**Background**

Data centres link switches and servers within a rack at 100 Gb/s. They need a QSFP28 active optical cable: 3 m of fibre with a transceiver plug fixed at each end. Technicians plug and unplug it from the aisle while the hosts run and the neighbouring cages are full.

**Goals**

- Carry four lanes each way at 25.78 Gb/s.
- Release and draw out with one hand, without tools, at 30 N or less.
- Hold a 125 N pull on the cable when latched.
- Draw at most 2.5 W a plug at 3.3 V, at case temperatures of 0 to 70 °C.
- Leak little enough radio noise for dense racks.
- Weigh under 150 g.
- Keep each plug, with its handle, within 80 mm in front of the cage.

**Constraints**

- Cage (SFF-8661): section 18.35 x 8.5 mm, 52.4 mm deep. The stop is 4.2 mm behind the tip, in a recess at least 10.6 mm wide and 1.2 mm deep. Two sprung flaps catch shoulders 29.6 mm behind the stop, in side pockets 1.15 mm deep.
- Outside the cage: at most 19 mm wide, 3.4 mm above and 1.6 mm below the section.
- Host connector: card edge 16.4 x 1 mm with 38 pads at 0.8 mm, 2.5 mm ahead of the stop, underside 2.25 mm above the plug's. Mating pushes back with up to 60 N.
- The cage's heat sink rides on the plug's top. Air is the only coolant.
- Stock cable: 3 mm across, eight 50 µm multimode fibres, pulling yarn and jacket. Never bent tighter than 30 mm radius.
- 100,000 cables a year. It is a mid-priced product in a crowded market, so cost counts after signal and fit.
- The maker assembles optical modules and cables. Plugs are closed by hand at benches, so closing must be quick. Moving cores in tools are to be kept few.

# The design

**What the cage and the cable ask**

The cage fixes the outside of the plug, so the freedom lies inside and behind it. There are three load cases:

- A 125 N cable pull puts 62.5 N on each flap's shoulder.
- Mating pushes the card back with 60 N.
- Release puts up to 30 N on the handle.

I measure x from the plug's tip and z from its underside. The shoulders then lie at x = 33.8 mm, and the card between z = 2.25 and 3.25 mm. That leaves a low space under the card and a tall one above it, so all components go on top.

**A deep tub and a thin cover**

The housing could split at the cable's axis, z = 5.05 mm. Each half would then hold half the cable anchor, and part of the pull would cross the joint. I split it at the board's underside instead. The top shell is a tub that carries board, optics, springs and anchor, and the base is a cover. It hooks on two toes at the front, swings shut and takes two M1.6 x 4 screws, which suits bench work. If a flap loads the lower shoulder, which is on the base, the thick end of the base's skirt meets the top shell's wall within 0.1 mm.

Both shells are die-cast zinc, nickel plated. Plastic would neither shield nor carry the heat. Aluminium would save about 40 g a cable, but the mass limit doesn't need it, and zinc fills the 0.7 mm walls beside the board readily. At 200,000 of each a year the dies pay. The base needs no slides, and the top shell needs one over each toe.

**Closing the seam to 13 GHz**

A lane at 25.78 Gb/s has its fundamental near 12.9 GHz, where half a wavelength is 11.6 mm. From toe to screw the seam runs 41 mm, so bare metal contact could leave a slot that radiates. More screws would cost room and time. A conductive silicone cord, 0.7 mm thick in a groove 0.53 mm deep, is squeezed by a quarter. As far back as the latch, the base's skirts lap the walls outside it. Behind the board, a 1.6 mm cross wall leaves only a gate for the fibres.

**Letting go of two flaps with one pull**

A swinging bail long enough to grasp would sweep through the space of the next row. A straight slider with a flexible tab stays in its own lane, so I choose that.

The slider is one piece of 0.4 mm stainless steel 304, with a bridge over the top and an arm down each side. Each arm dips to leave the flap its 1.15 mm pocket, and ends in a 35° ramp ahead of the shoulder. The top of the ramp's rounded ridge rests 2.0 mm ahead of the shoulder's edge, so a stroke of 2.0 mm would only bring it level. I give it 2.3 mm. The shoulder's edge is relieved by 0.3 mm, which leaves 0.85 mm of bite. A lip on the top shell keeps the arms from spreading.

Two springs return the slider. Each has 24 coils of 0.3 mm wire, 1.6 mm outside. Their rate is 70,000 x 0.3⁴ / (8 x 1.3³ x 24) = 1.34 N/mm. Compressed 1.8 mm at rest and 4.1 mm at full stroke, the pair gives 4.8 and 11 N. The bridge meets the hump on return. A tooth on each arm meets the base at full stroke, and further pull draws the plug out.

The tab is TPU moulded over two slotted prongs. Beside its window, 30 N over about 12 mm² is 2.5 MPa.

**Turning the light into the fibres**

The lasers shine upward and the fibres lie flat. Standing the arrays on edge to face the fibres would take the 25 Gb/s connections round a corner and lift the arrays off their heat path. They stay flat on the board, next to their chips, and a moulded PPSU lens block turns the light at a 45° face. With an index near 1.64 total reflection starts at 37.6°, so the face needs no coating.

A bought 12-fibre MT ferrule sits on the block's two posts, held by a spring clip. The eight fibres take its four outer places on each side. At one end they are laid in reverse order, so that lasers meet photodiodes.

**Getting the heat to the sink**

The chips and lasers take 0.7 + 0.7 + 0.05 = 1.45 W. The FR4 board is to spread this in two heavy ground planes among six layers, but its copper isn't in the model yet. Two silicone pads beside the lens block, pressed from 1 to 0.7 mm, lead heat to posts under the roof, where the sink rides. At 8 W/mK the pair has 0.0007 / (8 x 48e-6) = 1.8 K/W. A third pad, under the chips, leads to the base.

**Keeping the pull off the fibres**

The yarn is crimped on a brass anchor whose 4.6 mm square flange bears on the top shell's rear wall. About 9.7 mm² touches, so 125 N gives 13 MPa. The fibres are potted in the anchor. From there to the ferrule they lie in a 0.9 mm bow of about 34 mm radius, so small shifts don't load the ferrule. A slotted TPE boot covers the crimp and eases the cable's bend.

The mating push goes from the board's edge notches into two keys of the top shell: 30 N on about 0.9 mm² each, or 33 MPa.

**Pieces made and bought**

The slider and clip come from progressive dies, which asks for one thickness throughout. The anchor is headed from brass wire, and the ring is sawn from tube. Tab, boot, lens block and gasket are moulded, the springs are coiled, and pads and label are die cut. Chips, arrays, ferrules, screws, cable and straps are bought.

**Building a plug**

1. Solder the board's small parts, which are still to be drawn, glue and bond the chips and arrays, then align and glue the lens block.
2. Thread boot and ring on the cable, strip it, slip the anchor over the fibres and crimp. Push the boot home.
3. Glue and polish the fibres in the ferrule, seat it on its posts and clip it.
4. Swing the slider, with its tab, onto the top shell. Load the springs and the upper pads.
5. Lay in board and anchor, bow the fibres, then glue and pot.
6. Put gasket and lower pad in the base, hook it on the toes, swing it shut and drive the screws. Label and test.

**Check against the brief**

- **Cage and connector sizes:** met as drawn. Section 18.35 x 8.5 mm, shoulders 29.6 mm from the stop, its recess 16.6 x 1.7 mm, card edge 16.4 x 1 mm. The card's 38 pads at 0.8 mm must be added.
- **Outside the cage:** met. 18.7 mm wide (limit 19), 2.5 mm above (3.4), 1.5 mm below (1.6).
- **Reach:** met. 69.2 mm, or 71.5 mm with the tab pulled, of 80 mm.
- **Release at 30 N:** to be tested. The full stroke needs 11 N against the springs, which leaves 19 N to lift the flaps. The springs' force passes on to the plug, so the whole 30 N can then work against the connector.
- **125 N pull:** the metal holds. Even on the upper shoulder alone, 62.5 N over 0.85 x 1.3 mm is 57 MPa, and zinc yields at about 210 MPa. The crimp's grip is to be tested.
- **60 N mating push:** met at the keys. Even one alone would see 67 MPa, well under zinc's yield and the 240 MPa or so that crushes FR4 edgewise.
- **Power:** met on the chips' ratings, 1.45 W of 2.5 W. The soldered parts must keep within the rest.
- **Data rate:** to be tested.
- **0 to 70 °C:** to be tested. I estimate the lasers at 11 °C above the case.
- **Radio noise:** to be tested. The front must stay open for the card, and the gasket doesn't cross it.
- **Bend radius:** 34 mm as drawn inside the plug, but 0.02 mm more fibre in the bow brings it to 30 mm. The bow must be drawn flatter, and laid to a gauge. At the boot it is to be tested: the slots close only at about 14 to 17 mm, so stiffness alone protects the cable there. Before release the slots must be narrowed until they close at 30 mm or more, whichever way the boot bends, and the bend tested with them. The model still has the wider slots.
- **Mass:** to be weighed. About 5.3 cm³ of zinc a plug makes 70 g a cable, and I expect about 100 g in all.
- **Cost:** not costed.

The weakest fit is the lower pad. It is squeezed by only 0.1 mm, so its floor is held to 0.06 mm, closer than a usual casting. The pad's own thickness spread is still to be reckoned in, and a thicker pad chosen if no squeeze is left. The toes and the gasket's groove need the same care.

design.py (build123d, millimetres) builds the pieces and their assembly, and ends with product, the parts list, where each made piece names the folder of its shop programs. Its other words: bodies: what moves as one, the first standing still; joins: how the copies of a body hold; joints: a tree, each at 0 in the pose drawn; flexible: thin and springy; stops: copies that meet at the end of a range; springs: their two ends; cables: drawn only; order: each copy with the way it comes from, and how far; show: about six seconds of the product at work; stands: false if it is held, hung or bolted down; mounted: what a wall, door or bench holds; set: formed after fitting; in_place: wound, tied or threaded where it sits; yearly: how many are made in a year; spec: the ratings, loads, sizes and flows of such a product; tools: tool points with their payload; tolerances: datums, sizes and fits that matter, by piece.

FILE: design.py
"""QSFP28 active optical cable: two like plugs on 3 m of coiled fibre cable."""
from math import cos, pi, radians, sin, tan

from build123d import *


# In a plug, x runs from its tip toward the cable and z up from its label face. Sizes named "half" or "y" count from its middle.
# Faces that meet the cage and its connector: SFF-8661
half, height, nose_x = 18.35 / 2, 8.5, 52.4
stop_x, recess_z = 4.2, 6.8
shoulder_x = stop_x + 29.6
card_x, card_half, card_z, card_t = stop_x - 2.5, 8.2, 2.25, 1
card_top = card_z + card_t

# Shells: the top shell is a deep tub that holds everything, and the base closes it
length, lip_z, wall_y, roof_z, seam_z = 67, 5.8, 8.3, 7.7, card_z
draft, core_draft, gap, edge_r, cast_r, lead_in = 0.5, 1.5, 0.1, 0.25, 0.3, 0.3
lip_x, lip_half, lip_t, key_groove_y = 3.1, 6.9, 0.7, 6.7
mark_x, mark_y, mark_d = 2.7, 6, 2
post_x, bulkhead_x, bulkhead_t, toe, toe_z = 7.5, 9.4, 1.2, 1, 1.2
hump_x, hump_z, step_x, step_z = (56.6, 59.5), 11, (54.6, 62.6), -1.5
screw_x, screw_y, screw_d, screw_l, head_d, head_h = 51.5, 5.5, 1.6, 4, 3.2, 1.3
label_x, label_l, label_w, label_t, label_r, label_recess = 33.6, 23.6, 14.8, 0.1, 0.8, 0.15
groove_y, pocket_y, skirt_y, skirt_z = 8.6, 7.55, 8.5, 3.8
seat_z, boss_d, tap_z, rear_wall, cross_wall, fibre_gate = head_h + gap, 3.6, 6.9, 1.5, 1.6, 3.4
gasket_d, gasket_groove, gasket_r = 0.7, (0.9, 0.53), 1.2
key_x, key_d, rib_l, pip_d, pip_bite = 17.5, 1.95, 2.2, (0.5, 0.1), 0.04

# Latch
sheet, bend_r, root_r, stroke = 0.4, 0.4, 1.2, 2.3
arm_y, arm_z, bridge_x = half - gap / 2 - sheet / 2, (seam_z + gap, roof_z - gap), (hump_x[1], length)
hook_x, hook_y, hook_z, notch_x, slit = 48.6, 7.15, 3.85, 46.3, 0.6
dip, dip_x, dip_angle, ramp_x, ramp_angle = 1.1, 40, 30, shoulder_x - 0.2, 35  # room for the cage's flap; the ramp that lifts it lies ahead of the shoulder
tip_x, tip_angle, tongue_x, tongue_z, keeper_x, keeper_z = 31, 15, 35, (skirt_z + gap, lip_z - gap), 39.5, 7.1
ridge_y, shoulder_y, shoulder_run = half - 0.15, half - 0.3, 1  # the ramp's rounded ridge lies flush with the side, 0.3 over the shoulder's edge
tooth_x, tooth_z = (bridge_x[0], bridge_x[0] + 3), 0.8  # ends the stroke
joggle, joggle_angle, prong_x, prong_z, prong_slots, prong_slot = 0.6, 30, 73.8, (4.8, 9.4), (70.2, 72.3), (1.2, 2.8)
spring_d, spring_wire, spring_coils, spring_l, spring_free, spring_y, spring_z = 1.6, 0.3, 24, 11.5, 13.3, 7.85, 3.1
nest_y, nest_z = spring_y - spring_d / 2, hook_z + 0.25  # the spring's pocket
tab_x, tab_z, tab_l, tab_t, tab_half, tab_end_half, tab_neck, tab_end_r, tab_edge_r = 67.6, 9.4, 54, 2.2, 9.35, 8.5, (31, 38), 5, 0.5
cheek_line = [(0, -7.2), (4, -7.2), (10, -1.6), (19, -tab_t / 2)]
window_x, window_size, grip_x, grip_pitch = 20, (29, 13), 40, 3

# Board and optics; the ferrule and the lens block's posts are MT, IEC 61754-5
body_half, waist_x, tail_half, board_end, board_r, notch_d, ledge = 7.6, 29, 6.1, 46, 0.5, 2, 0.6
axis_z, fibre_pitch, fibre_d, guide_d, guide_y, guide_l, guide_land = 5.05, 0.25, 0.125, 0.7, 2.3, 1.5, 0.1
ferrule_x, ferrule_l, ferrule_w, ferrule_h, collar_size, sleeve_size = 29, 8, 6.4, 2.5, (2, 7, 3), (2.5, 3.7, 1.4)
fibres_y = [fibre_pitch * (k - 5.5) for k in range(12)]
lit_y = fibres_y[:4] + fibres_y[8:]
lens_x, lens_half, lens_z, lens_wall, beam_x, well_half, well_z = 21.9, 4.5, 7.05, 1, 26.1, 3.2, axis_z - 0.2
chip_lens_r, chip_lens_h, chip_focus, fibre_lens_r, fibre_lens_h, fibre_focus = 0.21, 0.035, 0.3, 0.3, 0.025, 0.48  # for an index of 1.64
chip_y, chip_size, array_y, array_size = 1.75, (2, 3.2, 0.25), 1, (0.3, 1, 0.2)
chip_x = beam_x - array_size[0] / 2 - gap - chip_size[0] / 2  # each chip butts on its array
bond_reach, bond_pitch, bond_loop = 0.4, 0.25, 0.1
pad_size, pad_r, pad_gap, pad_x, pad_y = (10, 2.4, 1), 0.5, 0.7, 23.8, 6.1  # two pads beside the lens block, which also press the board onto its ledges
lower_pad_size, floor = (4, 9, 0.5), card_z - 0.4  # a thin one under the chips
clip_t, clip_r, clip_w, clip_fork, clip_lean, clip_flare, clip_squeeze = 0.25, 1, 7, 4.1, 10, 20, 0.25
clip_knee_z, clip_lead = axis_z - 0.5, 0.9  # once sprung on, the clip bows and its knees rise to the fibres' height

# Cable and its anchorage
cable_d, bundle_d, fibre_bow = 3, 1, 0.9
flange_l, flange_w, flange_r, barrel_end, spigot_x, spigot_d, anchor_end = 1.5, 4.6, 0.8, 72.2, 73, 2, 76
anchor_bore, cup_d, cup_l = 1.3, 1.6, 4  # the cup takes the potting
flange_x, yarn_t, jacket_t = length - rear_wall - flange_l, 0.1, 0.4  # yarn and jacket as crimped
ring_x, ring_wall, ring_tube, boot_grip = 68.2, 0.48, (4.5, 0.4), 0.4
boot_x, boot_end, boot_d, slot_x, slot_pitch, slot_w, slots, spine = length + gap, 104, (6.2, 4.8), 84, 2.9, 1, 7, 1.2
coil_r, turns, oval, swell = 52.8, 9, (4.2, 5.8), 0.2
strap_w, strap_t, strap_ribs, rib_h, strap_angles, long_strap_angle = 10, 0.9, 48, 0.2, (55, 90, 224), 22

coil = Pos(-65.3, 98, 9.45) * Rot(-1.3, 0, 0)
plugs = [Pos(0, 0, height) * Rot(3.3, 0, 0) * Rot(0, 0, 90) * Rot(180, 0, 0),
         Pos(-185.5, 127.5, 5) * Rot(0, 0, 16) * Rot(0, -1.2, 0) * Rot(-7, 0, 0)]
sides, UP, OUT = (1, -1), (Align.CENTER, Align.CENTER, Align.MIN), 12
screws, keys = [(screw_x, s * screw_y) for s in sides], [(key_x, s * body_half) for s in sides]
bulkhead_end, room_end, inside_end, tip_slot_x = bulkhead_x + bulkhead_t, board_end + 2 * gap, length - rear_wall, tip_x - 2 * gap


def box(x0, x1, y0, y1=None):
    """Corners of a rectangle, about the middle if y1 is left off."""
    y0, y1 = (-y0, y0) if y1 is None else sorted((y0, y1))
    return [(x0, y0), (x1, y0), (x1, y1), (x0, y1)]


def mirrored(points):
    return [(x, -y) for x, y in points] + points[::-1]


def prism(points, start, end, taper=0, plane=Plane.XY, r=0, mode=Mode.ADD):
    """An outline with corners of radius r, extruded from start to end; a positive taper narrows it."""
    with BuildSketch(plane.offset(start), mode=Mode.PRIVATE) as sketch:
        Polygon(*points, align=None)
        if r:
            fillet(sketch.vertices(), r)
    extrude(sketch.sketch, abs(end - start), dir=plane.z_dir * (end - start), taper=taper, mode=mode)


def cut(*args, **words):
    prism(*args, **words, mode=Mode.SUBTRACT)


def strip(line, t, r, start, end, plane=Plane.XY, mode=Mode.ADD):
    """Sheet of thickness t along a middle line, bent at inner radius r."""
    with BuildSketch(plane.offset(start), mode=Mode.PRIVATE) as sketch:
        with BuildLine():
            FilletPolyline(*line, radius=r + t / 2)
        trace(line_width=t)
    extrude(sketch.sketch, end - start, dir=plane.z_dir, mode=mode)


def rod(x0, x1, d, y=0, z=0, mode=Mode.ADD):
    with Locations(((x0 + x1) / 2, y, z)):
        Cylinder(d / 2, x1 - x0, rotation=(0, 90, 0), mode=mode)


def run(rise, angle):
    return rise / tan(radians(angle))


def notch(width, top):
    """Corners (y, z) of a drafted notch that opens toward the base."""
    mouth = width / 2 + top * tan(radians(core_draft))
    return [(-mouth, 0), (mouth, 0), (width / 2, top), (-width / 2, top)]


def relieve_shoulders(z0, z1):
    """A slope from each shoulder's edge to the side, up which the lifted flap slides."""
    for s in sides:
        cut([(shoulder_x - shoulder_run, s * half), (shoulder_x, s * shoulder_y), (shoulder_x, s * half)], z0, z1)


def along_seam():
    """The gasket's middle line: down both sides, and across behind the board."""
    front_y, rear_y = skirt_y - gasket_groove[0] / 2, (tail_half + gap + pocket_y) / 2
    side = [(bulkhead_end, front_y), (waist_x + 0.45, front_y), (waist_x + 0.45 + front_y - rear_y, rear_y), (room_end + cross_wall / 2, rear_y)]
    return mirrored(side)


def make_base_shell():
    ledge_y, tail_ledge_y = body_half - ledge, tail_half - ledge
    with BuildPart() as base:
        # Underside: the short lip, the floor and the step outside the cage
        prism(box(bulkhead_x, length, half), 0, lip_t)
        fillet(base.edges().filter_by(Axis.X).group_by(Axis.Z)[0], edge_r)
        prism(mirrored([(lip_x, lip_half), (post_x, lip_half), (post_x, card_half), (bulkhead_x, card_half)]), 0, lip_t)
        chamfer(base.edges().group_by(Axis.X)[0].sort_by(Axis.Z)[0], lead_in)
        prism([(nose_x, 0), (step_x[0], step_z), (step_x[1], step_z), (step_x[1], 0)], edge_r - half, half - edge_r, plane=Plane.XZ)
        # Rim, and two skirts that lap the top shell's walls and end in the lower latch shoulders
        prism(box(bulkhead_x, length, half), lip_t, seam_z, draft)
        prism(box(bulkhead_x, shoulder_x, half), lip_t, skirt_z, draft)
        cut(mirrored([(post_x, skirt_y), (tip_slot_x + gap / 2, skirt_y), (tip_slot_x + gap / 2, pocket_y + gap), (length, pocket_y + gap)]), seam_z, lip_z, -draft)
        relieve_shoulders(seam_z, skirt_z)
        # Room under the board between its ledges, core of the step, and the gasket's groove
        cut(mirrored([(post_x, ledge_y), (waist_x - ledge, ledge_y), (waist_x - ledge, tail_ledge_y), (board_end - ledge, tail_ledge_y)]), seam_z, floor, 2 * core_draft, r=0.5)
        cut(box(step_x[0], step_x[1] - 1, tail_half), seam_z, 0, 2 * core_draft, r=1)
        fillet(base.edges(Select.LAST).filter_by_position(Axis.Z, -gap, gap), cast_r)
        strip(along_seam(), gasket_groove[0], gasket_r - gasket_groove[0] / 2, seam_z - gasket_groove[1], seam_z, mode=Mode.SUBTRACT)
        # The nose is eased, so that it swings shut about the top shell's toes
        cut(box(post_x, bulkhead_end, skirt_y), floor, seam_z)
        cut([(bulkhead_x, skirt_z - 0.2), (bulkhead_end, skirt_z), (bulkhead_x, skirt_z)], -OUT, OUT, plane=Plane.XZ)
        for s in sides:
            cut(box(post_x, bulkhead_end, s * card_half, s * OUT), 0, toe_z)
            cut(box(tooth_x[0] - 0.3, tooth_x[1] + stroke, s * (groove_y - gap), s * OUT), tooth_z - gap, seam_z)  # for the slider's tooth
        prism(box(inside_end + gap, length - gap, cable_d / 2 - gap / 2), seam_z, axis_z - cable_d / 2 - gap / 2)  # shuts the anchor's notch
        with Locations(*[Pos(x, y, step_z) * Rot(180, 0, 0) for x, y in screws]):
            CounterBoreHole(screw_d / 2 + gap, head_d / 2 + gap, seat_z - step_z, seam_z - step_z)
        cut(box(label_x - label_l / 2 - 0.2, label_x + label_l / 2 + 0.2, label_w / 2 + 0.2), 0, label_recess, r=label_r + 0.2)
    return base.part


def make_top_shell(tapped=True):
    deck_z, body_y, tail_y, waist_end, nest_x = hump_z - sheet - gap, body_half + gap, tail_half + gap, waist_x + 2 * gap, flange_x - 1.2
    with BuildPart() as shell:
        # Roof and long lip, with the upper latch shoulders and the lips that keep the slider's arms from spreading
        prism(box(0, hump_x[1], half), lip_z, height)
        fillet(shell.edges().filter_by(Axis.X).group_by(Axis.Z)[-1], edge_r)
        cut(box(shoulder_x, length, OUT), lip_z, keeper_z)
        cut(box(keeper_x, length, OUT), lip_z, roof_z)
        cut(box(shoulder_x, length, arm_y - dip + (sheet + gap) / 2), keeper_z, roof_z)
        relieve_shoulders(lip_z, keeper_z)
        # Walls: full width up to the latch, then set in for the slider's arms
        prism(mirrored([(bulkhead_x, body_y), (bulkhead_x - 1, wall_y), (post_x, wall_y), (post_x, half), (tip_slot_x, half)]), lip_z, seam_z, draft)
        prism(mirrored([(waist_x, pocket_y), (dip_x + stroke + 0.4, pocket_y), (dip_x + stroke + 2.4, groove_y), (length, groove_y)]), roof_z, seam_z, draft)
        for s in sides:
            prism(box(post_x, bulkhead_x - gap, s * wall_y, s * half), lip_z, 0, draft)
            prism(box(post_x + 1, bulkhead_x + toe, s * (skirt_y - gap), s * (half - gap)), 0, toe_z)  # hooks under the base's nose, without play
        # Stop face between two ears, the groove beside one of them, and the ejectors' marks
        cut(box(0, stop_x, wall_y), recess_z, height)
        cut(box(0, bulkhead_x, key_groove_y, wall_y), recess_z, height)
        cut([(0, height - lead_in), (2 * lead_in, height), (0, height)], -OUT, OUT, plane=Plane.XZ)
        with Locations(*[(mark_x, s * mark_y, lip_z) for s in sides]):
            Cylinder(mark_d / 2, gap, align=UP, mode=Mode.SUBTRACT)
        # Hump, and the deck under the slider's bridge
        prism([(nose_x, height), (hump_x[0], hump_z), (hump_x[1], hump_z), (hump_x[1], height)], edge_r - half, half - edge_r, plane=Plane.XZ)
        prism(box(hump_x[1], length, groove_y), roof_z, deck_z)
        fillet(shell.edges(Select.LAST).filter_by(Axis.X).group_by(Axis.Z)[-1], bend_r)
        # The board's shielded room; behind its cross wall, which only the fibres pass, the anchor's room and the hump's core
        cut(mirrored([(bulkhead_end, body_y), (waist_end, body_y), (waist_end, tail_y), (room_end, tail_y)]), seam_z, roof_z, core_draft, r=0.5)
        fillet(shell.edges(Select.LAST).filter_by_position(Axis.Z, roof_z - gap, roof_z + gap), cast_r)
        cut(mirrored([(room_end + cross_wall, tail_y), (inside_end, tail_y), (inside_end, flange_w / 2 + 1.2), (nest_x, flange_w / 2 + 1.2)]), seam_z, roof_z, core_draft, r=0.5)
        fillet(shell.edges(Select.LAST).filter_by_position(Axis.Z, roof_z - gap, roof_z + gap), cast_r)
        cut(box(hump_x[0] - 0.5, nest_x - 0.6, tail_y - 0.6), roof_z, deck_z - 1, 2 * core_draft, r=0.4)
        cut(notch(fibre_gate, axis_z + fibre_bow + bundle_d), board_end - 1, screw_x, plane=Plane.YZ, r=0.6)
        cut(notch(flange_w + gap, axis_z + flange_w / 2 + gap / 2), flange_x - gap, inside_end, plane=Plane.YZ, r=flange_r - gap)
        cut(box(nest_x - 1, length, cable_d / 2 + gap / 2), seam_z, axis_z)
        rod(nest_x - 1, length, cable_d + gap, z=axis_z, mode=Mode.SUBTRACT)
        # The bulkhead clears the lanes. Over the base's ledges, four ribs end in pips that crush on the board and clamp it
        cut(box(post_x, bulkhead_end + 1, body_y), seam_z, card_top + 0.3)
        for s in sides:
            for x, edge in ((bulkhead_end + rib_l / 4, body_half), (room_end - rib_l / 4, tail_half)):
                prism(box(x - rib_l / 2, x + rib_l / 2, s * (edge - ledge), s * (edge + ledge)), card_top + gap, roof_z, -core_draft)
                with Locations((x, s * (edge - ledge / 2), card_top - pip_bite)):
                    Cone(pip_d[1] / 2, pip_d[0] / 2, gap + pip_bite, align=UP)
            # A post leads the heat from each upper pad to the roof, where the cage's sink rides
            prism(box(key_x, waist_x + 1, s * (pad_y - pad_size[1] / 2), s * (body_y + 0.3)), card_top + pad_gap, roof_z, -core_draft)
            fillet(shell.edges(Select.LAST).sort_by_distance((pad_x, 0, roof_z))[0], cast_r)
        # Keys for the board, bosses for the screws, and pockets for hooks and springs, open to the seam
        for spots, d, z in ((keys, key_d, seam_z + gap), (screws, boss_d, seam_z)):
            with Locations(*[(x, y, z) for x, y in spots]):
                Cone(d / 2, d / 2 + (roof_z - z) * tan(radians(draft)), roof_z - z, align=UP)
        for s in sides:
            cut(box(bulkhead_x - gap, shoulder_x, s * (skirt_y - gap), s * OUT), seam_z, skirt_z)  # for the base's skirt
            cut(box(hook_x - sheet - 2 * gap, hook_x + spring_l, s * nest_y, s * OUT), nest_z, seam_z, -core_draft)
            cut([(hump_x[1] - root_r, roof_z), (hump_x[1], roof_z), (hump_x[1], roof_z + root_r)], s * groove_y, s * OUT, plane=Plane.XZ)
        if tapped:
            with Locations(*[(x, y, seam_z) for x, y in screws]):
                Cylinder(screw_d / 2, tap_z - seam_z, align=UP, mode=Mode.SUBTRACT)
    return shell.part


def make_seam_gasket():
    """Drawn free; the top shell's wall squeezes it by a quarter."""
    with BuildPart() as gasket:
        with BuildLine() as path:
            FilletPolyline(*along_seam(), radius=gasket_r)
        with BuildSketch(Plane(path.line @ 0, z_dir=path.line % 0)):
            Circle(gasket_d / 2)
        sweep()
    return gasket.part


# The slider's arm and hook: their middle lines from above, and the arm's outline from the side as (x, z, corner radius)
hook_root, fold_z = hook_x + bend_r + 0.3, hump_z - bend_r - sheet
ridge_x = ramp_x - run(ridge_y - arm_y + dip, ramp_angle)
arm_line = [(tip_x, ridge_y - (ridge_x - tip_x) * tan(radians(tip_angle))), (ridge_x, ridge_y), (ramp_x, arm_y - dip), (dip_x, arm_y - dip),
            (dip_x + run(dip, dip_angle), arm_y), (tab_x, arm_y), (tab_x + run(joggle, joggle_angle), arm_y - joggle), (prong_x, arm_y - joggle)]
hook_line = [(hook_root, arm_y), (hook_x - sheet / 2, arm_y), (hook_x - sheet / 2, hook_y)]
arm_front = [(bridge_x[0], fold_z, 0), (bridge_x[0], arm_z[1], root_r), (tongue_x, arm_z[1], 0.3), (tongue_x, tongue_z[1], 0.2), (tip_x, tongue_z[1], 0.3)]
arm_under = [(tip_x, tongue_z[0], 0.3), (tongue_x, tongue_z[0], 0.2), (tongue_x, arm_z[0], 0.3), (tooth_x[0], arm_z[0], 0.2), (tooth_x[0], tooth_z, 0.2),
             (tooth_x[1], tooth_z, 0.2), (tooth_x[1], arm_z[0], 0.2), (length, arm_z[0], 0.3), (length, prong_z[0], 0.5), (prong_x, prong_z[0], 0.8)]
arm_rear = [(prong_x, prong_z[1], 0.8), (length, prong_z[1], 0.5), (length, fold_z, 0)]


def make_latch_slider():
    outline, top = arm_front + arm_under + arm_rear, hump_z - sheet / 2
    with BuildPart() as slider:
        strip(arm_line, sheet, bend_r, 0, fold_z)
        with BuildSketch(Plane.XZ) as side:
            Polygon(*[corner[:2] for corner in outline], align=None)
            for x, z, r in outline[1:-1]:
                fillet(side.vertices().sort_by_distance((x, z))[0], r)
            Polygon(*box(notch_x, hook_root, 0, hook_z + slit), align=None, mode=Mode.SUBTRACT)
            with Locations(*[(x, sum(prong_z) / 2) for x in prong_slots]):  # they key the tab
                SlotOverall(*prong_slot[::-1], rotation=90, mode=Mode.SUBTRACT)
        extrude(amount=-OUT, mode=Mode.INTERSECT)
        strip(hook_line, sheet, bend_r, arm_z[0], hook_z)
        mirror(about=Plane.XZ)
        strip([(-arm_y, fold_z - sheet), (-arm_y, top), (arm_y, top), (arm_y, fold_z - sheet)], sheet, bend_r, *bridge_x, plane=Plane.YZ)
    return slider.part


def make_pull_tab():
    """About the middle of its root. The slider's prongs are moulded into its cheeks."""
    insert, face = Pos(-tab_x, 0, -tab_z) * make_latch_slider(), tab_t / 2
    with BuildPart() as tab:
        with BuildSketch() as plan:
            Polygon(*mirrored([(0, tab_half), (tab_neck[0], tab_half), (tab_neck[1], tab_end_half), (tab_l, tab_end_half)]), align=None)
            fillet(plan.vertices().filter_by_position(Axis.X, *tab_neck), 10)
            fillet(plan.vertices().group_by(Axis.X)[-1], tab_end_r)
        extrude(amount=OUT, both=True, taper=draft)
        with BuildSketch(Plane.XZ) as side:
            Polygon((0, face), *cheek_line, (tab_l, -face), (tab_l, face), align=None)
            for k, r in ((3, 20), (2, 6), (1, 3)):
                fillet(side.vertices().sort_by_distance(cheek_line[k])[0], r)
        extrude(amount=OUT, both=True, mode=Mode.INTERSECT)
        rims = [e for e in tab.edges() if e.center().X > gap and min(abs(v.Z) for v in e.vertices()) > 1]
        fillet([e for e in rims if abs(e.center().Y) > 1 or e.center().X > tab_l - 1], tab_edge_r)
        cut(box(-1, tab_neck[0], tab_half - tab_t), -face, -OUT, -draft)
        with BuildSketch():
            with Locations((window_x, 0)):
                RectangleRounded(*window_size, 3)
        extrude(amount=OUT, both=True, mode=Mode.SUBTRACT)
        fillet([e for e in tab.edges(Select.LAST) if abs(e.center().Z) > 1], tab_edge_r)
        with Locations(*[(grip_x + k * grip_pitch, 0, face) for k in range(4)]):
            Cylinder(0.5, 11, rotation=(90, 0, 0), mode=Mode.SUBTRACT)
        rod(0, window_x, boot_d[0] + 1, z=axis_z - tab_z, mode=Mode.SUBTRACT)  # clears the boot
        add(insert, mode=Mode.SUBTRACT)
    return tab.part


def make_return_spring():
    with BuildPart() as spring:
        Cylinder(spring_d / 2, spring_l, align=UP)
        Hole(spring_d / 2 - spring_wire)
    return spring.part


board_outline = mirrored([(card_x, card_half), (bulkhead_x - 1.3, card_half), (bulkhead_x - 0.3, body_half), (waist_x, body_half), (waist_x, tail_half), (board_end, tail_half)])


def make_circuit_board():
    with BuildPart() as board:
        prism(board_outline, 0, card_t, r=board_r)
        with Locations(*keys):
            Hole(notch_d / 2)
    return board.part


def chip_bonds(side):
    """Where a chip's wires land on the board, about its middle: in front four pairs between five grounds; behind bus, bias, ground and supply."""
    x = chip_size[0] / 2 + bond_reach
    return [(-x, side * bond_pitch * (6 - k)) for k in range(13)] + [(x, side * bond_pitch * (k + 1)) for k in range(6)]

def make_chip(side):
    """A bare chip with its gold wires. anode and cathode."""
    (l, w, h), channels = chip_size, [side * (y - chip_y) for y in fibres_y[8:]]
    to_array = [(l / 2 + gap + 0.05, y + s * fibre_pitch / 4, array_size[2]) for y in channels for s in sides]
    with BuildPart() as chip:
        Box(l, w, h, align=UP)
        for x, y, z in [(x, y, 0) for x, y in chip_bonds(side)] + to_array:
            reach, top = abs(x) - l / 2, h + bond_loop
            wire = [(0.02, z), (-reach / 2, top), (-reach - 0.08, h), (-reach - 0.04, h), (-reach / 2 - 0.01, top - 0.03), (-0.02, z)]
            prism(wire, -0.015, 0.015, plane=Plane((x, y, 0), x_dir=(x, 0, 0), z_dir=(0, -x, 0)))
    return chip.part


def make_array():
    """Both contacts of each diode lie on top; its back is insulated."""
    with BuildPart() as array:
        Box(*array_size, align=UP)
    return array.part


def make_lens_block():
    """The beams run parallel between two lenses, which image the 50 um core at 31 um on the chip."""
    apex_z, apex_x = card_top + array_size[2] + chip_focus, ferrule_x - fibre_focus
    with BuildPart() as lens:
        prism(box(lens_x, ferrule_x, lens_half), card_top, lens_z)
        fillet(lens.edges().filter_by(Axis.Y).group_by(Axis.X)[0].sort_by(Axis.Z)[-1], clip_r + clip_t)
        cut(box(lens_x + lens_wall, ferrule_x - lens_wall, lens_half - lens_wall), card_top, apex_z + chip_lens_h)
        # The well's rear face is the 45 degree mirror; the clip covers it
        cut([(lens_x + 1.4, height), (lens_x + 1.6, well_z), (beam_x - axis_z + well_z, well_z), (beam_x + lens_wall, axis_z + lens_wall), (beam_x + 1.3, height)],
            -well_half, well_half, plane=Plane.XZ, r=0.2)
        cut(box(-1.7, 1.7, axis_z - 0.4, axis_z + 0.4), apex_x - fibre_lens_h, ferrule_x, plane=Plane.YZ)
        for y in lit_y:
            with Locations((beam_x, y, apex_z + chip_lens_r)):
                Sphere(chip_lens_r)
            with Locations((apex_x - fibre_lens_r, y, axis_z)):
                Sphere(fibre_lens_r, rotation=(0, 90, 0))
        for s in sides:
            rod(ferrule_x, ferrule_x + guide_l, guide_d - 0.01, s * guide_y, axis_z)
        chamfer(lens.edges().group_by(Axis.X)[-1], 0.15)
        for s in sides:  # one post is relieved to a diamond: it only keeps the ferrule from turning about the other
            flank = mirrored([(s * guide_d, guide_d / 2), (s * guide_land / 2, guide_d / 2)])
            cut([*flank[:2], (s * guide_d / 3, 0), *flank[2:]], 0, guide_l, plane=Plane((ferrule_x, guide_y, axis_z), (0, 1, 0), (1, 0, 0)))
    return lens.part


ferrule_end, ribbon_x, ribbon_half = ferrule_x + ferrule_l, ferrule_x + 1, 6 * fibre_pitch
sleeve_end = ferrule_end + sleeve_size[0]


def make_mt_ferrule():
    with BuildPart() as ferrule:
        for x, (l, w, h) in ((ferrule_x, (ferrule_l, ferrule_w, ferrule_h)), (ferrule_end - collar_size[0], collar_size), (ferrule_end, sleeve_size)):
            prism(box(x, x + l, w / 2), -h / 2, h / 2)
        cut(box(ribbon_x, sleeve_end, ribbon_half), -fibre_pitch / 2, fibre_pitch / 2)
        for s in sides:
            rod(ferrule_x, ferrule_end, guide_d, s * guide_y, mode=Mode.SUBTRACT)
        for y in fibres_y:
            rod(ferrule_x, ribbon_x, fibre_d, y, mode=Mode.SUBTRACT)
    return ferrule.part


def make_fibre_tail():
    """The cable's eight stripped fibres. From the ferrule they gather to a round bundle in a slack bow, bent at over 30 mm, and are potted in the anchor
    once they lie in the shell."""
    with BuildPart() as tail:
        for u in (k / 12 for k in range(13)):
            gathered, rise = sin(pi * u / 2) ** 2, fibre_bow * sin(pi * u) ** 2
            with BuildSketch(Plane.YZ.offset(sleeve_end + u * (flange_x - sleeve_end))):
                with Locations((0, rise)):
                    Ellipse(*[flat + gathered * (bundle_d / 2 - flat) for flat in (ribbon_half, fibre_pitch / 2)])
        loft()
        prism(box(ribbon_x, sleeve_end + gap, ribbon_half), -fibre_pitch / 2, fibre_pitch / 2)
        rod(flange_x - gap, anchor_end, anchor_bore - gap)  # with its potting
        for y in lit_y:
            rod(ferrule_x, ribbon_x, fibre_d, y)
    return tail.part


def clip_leg(x, s):
    """A leg that leans in to press at the fibres' height, then flares as a lead-in."""
    knee, top = x + s * (clip_t / 2 - clip_squeeze), lens_z + clip_t / 2
    return [(knee + s * (top - clip_knee_z) * tan(radians(clip_lean)), top), (knee, clip_knee_z),
            (knee + s * clip_lead * tan(radians(clip_flare)), clip_knee_z - clip_lead)]


clip_line, fork_x = clip_leg(lens_x, -1)[::-1] + clip_leg(ferrule_end, 1), ferrule_end - collar_size[0]


def make_ferrule_clip():
    """Drawn free; it seats the ferrule with about 7 N, and the roof keeps it on."""
    with BuildPart() as clip:
        strip(clip_line, clip_t, clip_r, -clip_w / 2, clip_w / 2, plane=Plane.XZ)
        cut(box(fork_x, sleeve_end, clip_fork / 2), 0, height, r=0.5)
    return clip.part


# Outlines as (x, radius): the anchor's cup and stem, the yarn and jacket on the stem, and the ring on those
cup = [(flange_x, cup_d / 2 + lead_in), (flange_x + lead_in, cup_d / 2), (flange_x + cup_l, cup_d / 2)]
stem = [(ring_x, cable_d / 2), (barrel_end, cable_d / 2), (spigot_x, spigot_d / 2), (anchor_end, spigot_d / 2)]
sheath = [(x, r + (yarn_t if x < spigot_x else jacket_t)) for x, r in stem]
ring = [(x, r + ring_wall) for x, r in sheath]


def make_cable_anchor():
    """The yarn lies on its knurled barrel, and its spigot backs the jacket."""
    bore = [*cup, (flange_x + cup_l, anchor_bore / 2), (anchor_end, anchor_bore / 2)]
    with BuildPart() as anchor:
        prism(box(-flange_w / 2, flange_w / 2, flange_w / 2), flange_x, flange_x + flange_l, plane=Plane.YZ, r=flange_r)
        rod(flange_x, inside_end, cable_d, mode=Mode.SUBTRACT)
        with BuildSketch():
            Polygon(*bore, *stem[::-1], (flange_x, cable_d / 2), align=None)
        revolve(axis=Axis.X)
    return anchor.part


def make_sleeve(inside, outside):
    """The cable's sheath or the crimp ring, as crimped."""
    with BuildPart() as sleeve:
        with BuildSketch():
            Polygon(*inside, *outside[::-1], align=None)
        revolve(axis=Axis.X)
    return sleeve.part


def make_cable_sheath():
    return make_sleeve(stem, sheath)


def make_crimp_ring():
    return make_sleeve(sheath, ring)


boot_bore = [(boot_x, cable_d / 2 + lead_in), (boot_x + lead_in, cable_d / 2), (ring_x - gap, cable_d / 2),
             (ring_x - gap, ring[0][1] - boot_grip / 2), (boot_end, cable_d / 2)]


def make_boot():
    """Straight, as moulded; its tapered bore grips the crimp ring, and its lip drops in before the ring's end."""
    with BuildPart() as boot:
        with BuildSketch():
            Polygon(*boot_bore, (boot_end, boot_d[1] / 2 - lead_in), (boot_end - lead_in, boot_d[1] / 2), (slot_x - slot_pitch, boot_d[0] / 2),
                    (boot_x, boot_d[0] / 2), align=None)
        revolve(axis=Axis.X)
        # Slots, in turn above and below, then at both sides
        with Locations(*[Pos(slot_x + k * slot_pitch, 0, 0) * Rot(90 * k + turn, 0, 0) * Pos(0, 0, spine / 2) for k in range(slots) for turn in (0, 180)]):
            Box(slot_w, OUT, OUT, align=UP, mode=Mode.SUBTRACT)
    return boot.part


def make_thermal_pad(size=pad_size):
    """Drawn free, about the middle of its underside."""
    with BuildPart() as pad:
        prism(box(-size[0] / 2, size[0] / 2, size[1] / 2), 0, size[2], r=pad_r)
    return pad.part


def make_label():
    with BuildPart() as label:
        prism(box(-label_l / 2, label_l / 2, label_w / 2), 0, label_t, r=label_r)
    return label.part


def make_shell_screw():
    with BuildPart() as screw:
        Cylinder(head_d / 2, head_h, align=UP)
        fillet(screw.edges().sort_by(Axis.Z)[-1], 0.6)
        Cylinder(screw_d / 2, screw_l, align=UP, rotation=(180, 0, 0))
        for plane in (Plane.XZ, Plane.YZ):
            cut([(-0.85, head_h), (-0.3, 0.4), (0.3, 0.4), (0.85, head_h)], -0.2, 0.2, plane=plane)
    return screw.part


def make_strap(loose_end=False):
    """Ribbed hook-and-loop tape round the bundle, about the coil's axis; a closed ring without its overlap"""
    inside, arc = [r + cable_d / 2 for r in oval], strap_w / radians(coil_r)
    wrap = Edge.make_ellipse(*inside)
    spots = [(wrap @ (k / strap_ribs / 2), wrap % (k / strap_ribs / 2)) for k in range(2 * strap_ribs)]
    with BuildPart() as strap:
        with BuildSketch(Plane.XZ.rotated((0, 0, -arc / 2))):
            with Locations((coil_r, 0)):
                Polygon(*[p + Vector(t.Y, -t.X) * (strap_t - rib_h * (k % 2)) for k, (p, t) in enumerate(spots)], align=None)
                if loose_end:
                    Polygon((2, 7.4), (5, 5.2), (9.8, 4), (10.2, 2.4), (11, 2.6), (10.5, 4.7), (5.3, 6), (2.4, 7.6), align=None)
                Ellipse(*inside, mode=Mode.SUBTRACT)
        revolve(axis=Axis.Z, revolution_arc=arc)
    return strap.part


def at(place, *point):
    return (place * Pos(*point)).position


def way(place, *vector):
    return at(place, *vector) - place.position


def on_coil(angle):
    """Each turn lies one place further round the bundle's oval, which stands taller and slimmer between the straps."""
    turn = (angle - strap_angles[0]) / 360
    place = (turn + sin(radians(180 * turn)) ** 2 * (turn / turns - 0.5)) / (turns + 1)
    to_strap = min(abs((angle - strap + 180) % 360 - 180) for strap in (*strap_angles, long_strap_angle))
    free = swell * sin(radians(min(90, 1.2 * to_strap))) ** 2
    spot = Edge.make_ellipse(oval[0] * (1 - free), oval[1] * (1 + free)) @ ((0.75 - place) % 1)
    return at(coil, (coil_r + spot.X) * cos(radians(angle)), (coil_r + spot.X) * sin(radians(angle)), spot.Y)


def cable_route():
    """Points and headings from one anchor, round the coil, to the other."""
    first, last = ([(at(plug, x, 0, axis_z), way(plug, s, 0, 0)) for x in (anchor_end, boot_end)] for plug, s in zip(plugs, sides))
    angles = range(strap_angles[0], strap_angles[0] + 360 * turns + 1, 30)
    return first + [(on_coil(a), (on_coil(a + 1) - on_coil(a - 1)).normalized()) for a in angles] + last[::-1]


if __name__ == "__main__":
    def both(piece, *places):
        return [plug * place * piece for plug in plugs for place in places or [Pos()]]

    strap, on_axis = make_strap(), Pos(0, 0, axis_z)
    assembly = Compound(children=[
        *both(make_base_shell()),  # Base shell
        *both(make_top_shell()),  # Top shell
        *both(make_seam_gasket(), Pos(0, 0, seam_z - gasket_groove[1] + gasket_d / 2)),  # Seam gasket
        *both(make_shell_screw(), *[Pos(x, y, seat_z) * Rot(180, 0, 0) for x, y in screws]),  # Shell screw
        *both(make_latch_slider()),  # Latch slider
        *both(make_pull_tab(), Pos(tab_x, 0, tab_z)),  # Pull tab
        *both(make_return_spring(), *[Pos(hook_x, s * spring_y, spring_z) * Rot(0, 90, 0) for s in sides]),  # Return spring
        *both(make_circuit_board(), Pos(0, 0, card_z)),  # Circuit board
        *both(make_chip(-1), Pos(chip_x, -chip_y, card_top)),  # Laser driver
        *both(make_chip(1), Pos(chip_x, chip_y, card_top)),  # Amplifier
        *both(make_array(), Pos(beam_x, -array_y, card_top)),  # Laser array
        *both(make_array(), Pos(beam_x, array_y, card_top)),
        *both(make_lens_block()),  # Lens block
        *both(make_mt_ferrule(), on_axis),  # MT ferrule
        *both(make_ferrule_clip()),  # Ferrule clip
        *both(make_fibre_tail(), on_axis),  # Fibre tail
        *both(make_cable_anchor(), on_axis),  # Cable anchor
        *both(make_cable_sheath(), on_axis),  # Cable sheath
        *both(make_crimp_ring(), on_axis),  # Crimp ring
        *both(make_boot(), on_axis),  # Boot
        *both(make_thermal_pad(), *[Pos(pad_x, s * pad_y, card_top + pad_gap - pad_size[2]) for s in sides]),  # Thermal pad
        *both(make_thermal_pad(lower_pad_size), Pos(chip_x, 0, floor)),  # Lower thermal pad
        *both(make_label(), Pos(label_x, 0, label_recess - label_t)),  # Label
        *[coil * Rot(0, 0, angle) * strap for angle in strap_angles],  # Strap
        coil * Rot(0, 0, long_strap_angle) * make_strap(loose_end=True),  # Long strap-1
    ])

ends, toe_seat = list(enumerate(plugs, 1)), [bulkhead_x + toe / 2, half - 0.4, toe_z]
on_board = ("Laser array", "Photodiode array", "Laser driver", "Amplifier", "Lens block")
# The chips are glued with silver epoxy and wire bonded; the pads only cling by their tack, and the boot also has a lip
plug_joins = [*[(name, "Circuit board", "glue") for name in on_board], ("Pull tab", "Latch slider", "overmould"), ("Fibre tail", "MT ferrule", "glue"),
              ("Fibre tail", "Cable anchor", "glue"), ("Cable anchor", "Top shell", "glue"), ("Cable sheath", "Cable anchor", "crimp"),
              ("Crimp ring", "Cable sheath", "crimp"), ("Boot", "Crimp ring", "press"), ("Lower thermal pad", "Base shell", "glue"), ("Label", "Base shell", "glue")]


def plug_order(n, plug):
    def put(name, *moves, copies=(n,)):
        """Moves lead from its place outward, along the plug's axes."""
        return {"put": [f"{name}-{k}" for k in copies]} | ({"path": [way(plug, *move) for move in moves]} if moves else {})

    def group(name, *steps):
        return {"group": f"{name}-{n}", "steps": list(steps)}

    def swung(x, z, angle):
        return {"turn": {"at": at(plug, x, 0, z), "axis": way(plug, 0, 1, 0), "angle": angle}}

    front, rear, above, below, pair = (-45, 0, 0), (40, 0, 0), (0, 0, 15), (0, 0, -15), (2 * n - 1, 2 * n)
    # Boots and rings are first threaded on the jacket, and the tab is moulded on the slider, not pushed on
    return [put("Cable anchor", front), put("Cable sheath", rear), put("Crimp ring", rear), put("Boot", rear), put("Fibre tail", front), put("MT ferrule", front),
            group("engine", put("Circuit board"), *[put(name, above) for name in on_board]),
            put("@engine", (-guide_l - gap, 0, 0), below), put("Ferrule clip", above),
            group("latch", put("Latch slider"), put("Pull tab", rear)),
            group("top", put("Top shell"), put("@latch", rear) | swung(bridge_x[0], hump_z, -22),
                  put("Return spring", below, copies=pair), put("Thermal pad", below, copies=pair)),
            put("@top", above),
            group("base", put("Base shell"), put("Seam gasket", above), put("Lower thermal pad", above)),
            put("@base", (toe + 2 * gap, 0, 0), below) | swung(bulkhead_x + toe, toe_z, 6), put("Shell screw", below, copies=pair), put("Label", below)]


product = {
    "name": "QSFP28 active optical cable",
    "yearly": 100000,
    "stands": False, "mounted": ["Top shell-1", "Top shell-2"],
    "pieces": {
        "Base shell": {"folder": "base_shell", "material": "zinc", "finish": "nickel"},
        "Top shell": {"folder": "top_shell", "material": "zinc", "finish": "nickel"},
        "Seam gasket": {"folder": "seam_gasket", "material": "silicone", "finish": "dark grey rubber"},  # a soft conductive grade, filled with nickel-graphite
        "Shell screw": {"bought": "ISO7045 M1.6x4"},  # with a dry locking patch on the thread
        "Latch slider": {"folder": "latch_slider", "material": "stainless steel 304", "finish": "stainless steel"},  # half-hard strip
        "Pull tab": {"folder": "pull_tab", "material": "TPU", "finish": "#cdb994 plastic"},
        "Return spring": {"folder": "return_spring", "material": "stainless steel 304", "finish": "stainless steel"},  # spring-hard wire
        "Circuit board": {"folder": "circuit_board", "material": "FR4", "finish": "green"},
        "Laser driver": {"bought": "quad 25 Gb/s laser driver die with retimer 3.3 V 0.7 W", "material": "silicon", "finish": "dark grey plastic", "grams": 0.004},
        "Amplifier": {"bought": "quad 25 Gb/s transimpedance amplifier die with retimer 3.3 V 0.7 W", "material": "silicon", "finish": "dark grey plastic", "grams": 0.004},
        "Laser array": {"bought": "VCSEL array die 4 x 850 nm 0.05 W", "material": "gallium arsenide", "finish": "gold", "grams": 0.0003},
        "Photodiode array": {"bought": "PIN photodiode array die 4 x 850 nm", "material": "gallium arsenide", "finish": "gold", "grams": 0.0003},
        "Lens block": {"folder": "lens_block", "material": "PPSU", "finish": "clear"},
        "MT ferrule": {"bought": "MT ferrule 12 fibres with boot", "material": "PPS-GF40", "finish": "black plastic", "grams": 0.25},
        "Ferrule clip": {"folder": "ferrule_clip", "material": "stainless spring steel 301", "finish": "stainless steel", "flexible": True},
        # These two are not sold apart: they are the end of the one bought cable, whose length stands under "cables"
        "Fibre tail": {"bought": "stripped end of the 3 mm cable, 8 fibres OM3 50/125", "material": "coated fibre", "finish": "white plastic", "grams": 0.03},
        "Cable sheath": {"bought": "aramid yarn and jacket at the end of the 3 mm cable", "material": "aramid and PVC", "finish": "#5fd0d3 plastic", "grams": 0.02},
        "Cable anchor": {"folder": "cable_anchor", "material": "brass C260", "finish": "brass"},
        "Crimp ring": {"folder": "crimp_ring", "material": "brass C260", "finish": "brass", "set": True},
        "Boot": {"folder": "boot", "material": "TPE", "finish": "black rubber"},
        "Thermal pad": {"folder": "thermal_pad", "material": "silicone", "finish": "#8fa3c0 rubber"},  # a soft, insulating filled grade of 8 W/mK
        "Lower thermal pad": {"folder": "lower_thermal_pad", "material": "silicone", "finish": "#8fa3c0 rubber"},  # the same grade
        "Label": {"folder": "label", "material": "PET", "finish": "white plastic"},
        "Strap": {"bought": "hook-and-loop cable tie 10 x 60", "material": "fabric", "finish": "black fabric", "grams": 0.2},
        "Long strap": {"bought": "hook-and-loop cable tie 10 x 70", "material": "fabric", "finish": "black fabric", "grams": 0.25},
    },
    "bodies": {"frame": ["Top shell-1", "Top shell-2"], **{f"slider {n}": [f"Latch slider-{n}", f"Pull tab-{n}"] for n, plug in ends}},
    "joins": [[f"{a}-{n}", f"{b}-{n}", how] for n, plug in ends for a, b, how in plug_joins]
             + [[f"Thermal pad-{2 * n - k}", f"Top shell-{n}", "glue"] for n, plug in ends for k in (1, 0)],
    "joints": [{"name": f"release {n}", "type": "slide", "on": "frame", "moves": f"slider {n}", "at": at(plug, hook_x, 0, axis_z),
                "axis": way(plug, 1, 0, 0), "range": [0, stroke]} for n, plug in ends],
    "stops": [{"joint": f"release {n}", "at": end, "between": [f"Latch slider-{n}", f"{shell}-{n}"]}
              for n, plug in ends for end, shell in ((0, "Top shell"), (stroke, "Base shell"))],
    "springs": [{"copy": f"Return spring-{2 * n - (s > 0)}", "from": [f"slider {n}", at(plug, hook_x, s * spring_y, spring_z)],
                 "to": ["frame", at(plug, hook_x + spring_l, s * spring_y, spring_z)]} for n, plug in ends for s in sides],
    "cables": [{"d": cable_d, "finish": "#5fd0d3 plastic", "through": [["frame", *spot] for spot in cable_route()]}],
    "order": [*plug_order(*ends[0]), *plug_order(*ends[1]), {"put": ["Strap-1", "Strap-2", "Strap-3", "Long strap-1"], "in_place": "wound"}],
    "show": [{"move": {f"release {n}": to}, "seconds": seconds} for n, plug in ends for to, seconds in ((stroke, 2), (0, 1))],
    # Held closer than a usual casting: the toes and latch shoulders, and the faces that squeeze pads and gasket
    "tolerances": {
        "Top shell": {"datums": [[screw_x, screw_y - 1.3, seam_z], [stop_x, 0, roof_z], [pad_x, half, recess_z]],
                      "features": [{"at": spot, "place": 0.06} for spot in ([pad_x, pad_y, card_top + pad_gap], toe_seat, [shoulder_x, wall_y, lip_z + 0.6])]},
        "Base shell": {"datums": [[screw_x, 0, seam_z], [shoulder_x, wall_y, skirt_z - 0.6], [pad_x, half, lip_t - 0.2]],
                       "features": [{"at": spot, "place": 0.06}
                                    for spot in ([chip_x, 0, floor], toe_seat, [pad_x, skirt_y - gasket_groove[0] / 2, seam_z - gasket_groove[1]])]}},
    "spec": {"mates": [["Top shell-1", "QSFP module"], ["Top shell-2", "QSFP module"], ["MT ferrule-1", "MT ferrule"]],
             "swap": {"pull": way(plugs[0], 1, 0, 0), "grip": "Pull tab-1", "release": "release 1", "tools": False},
             "loads": [{"joint": "release 1", "newtons": 30}, {"on": "Cable anchor-1", "newtons": 125, "way": way(plugs[0], 1, 0, 0)},
                       {"on": "Circuit board-1", "newtons": 60, "way": way(plugs[0], 1, 0, 0), "at": at(plugs[0], card_x, 0, card_z + card_t / 2)}],
             "volts": 3.3, "watts": 3, "celsius": [0, 70], "ambient": 55},  # 1.5 W a plug
}
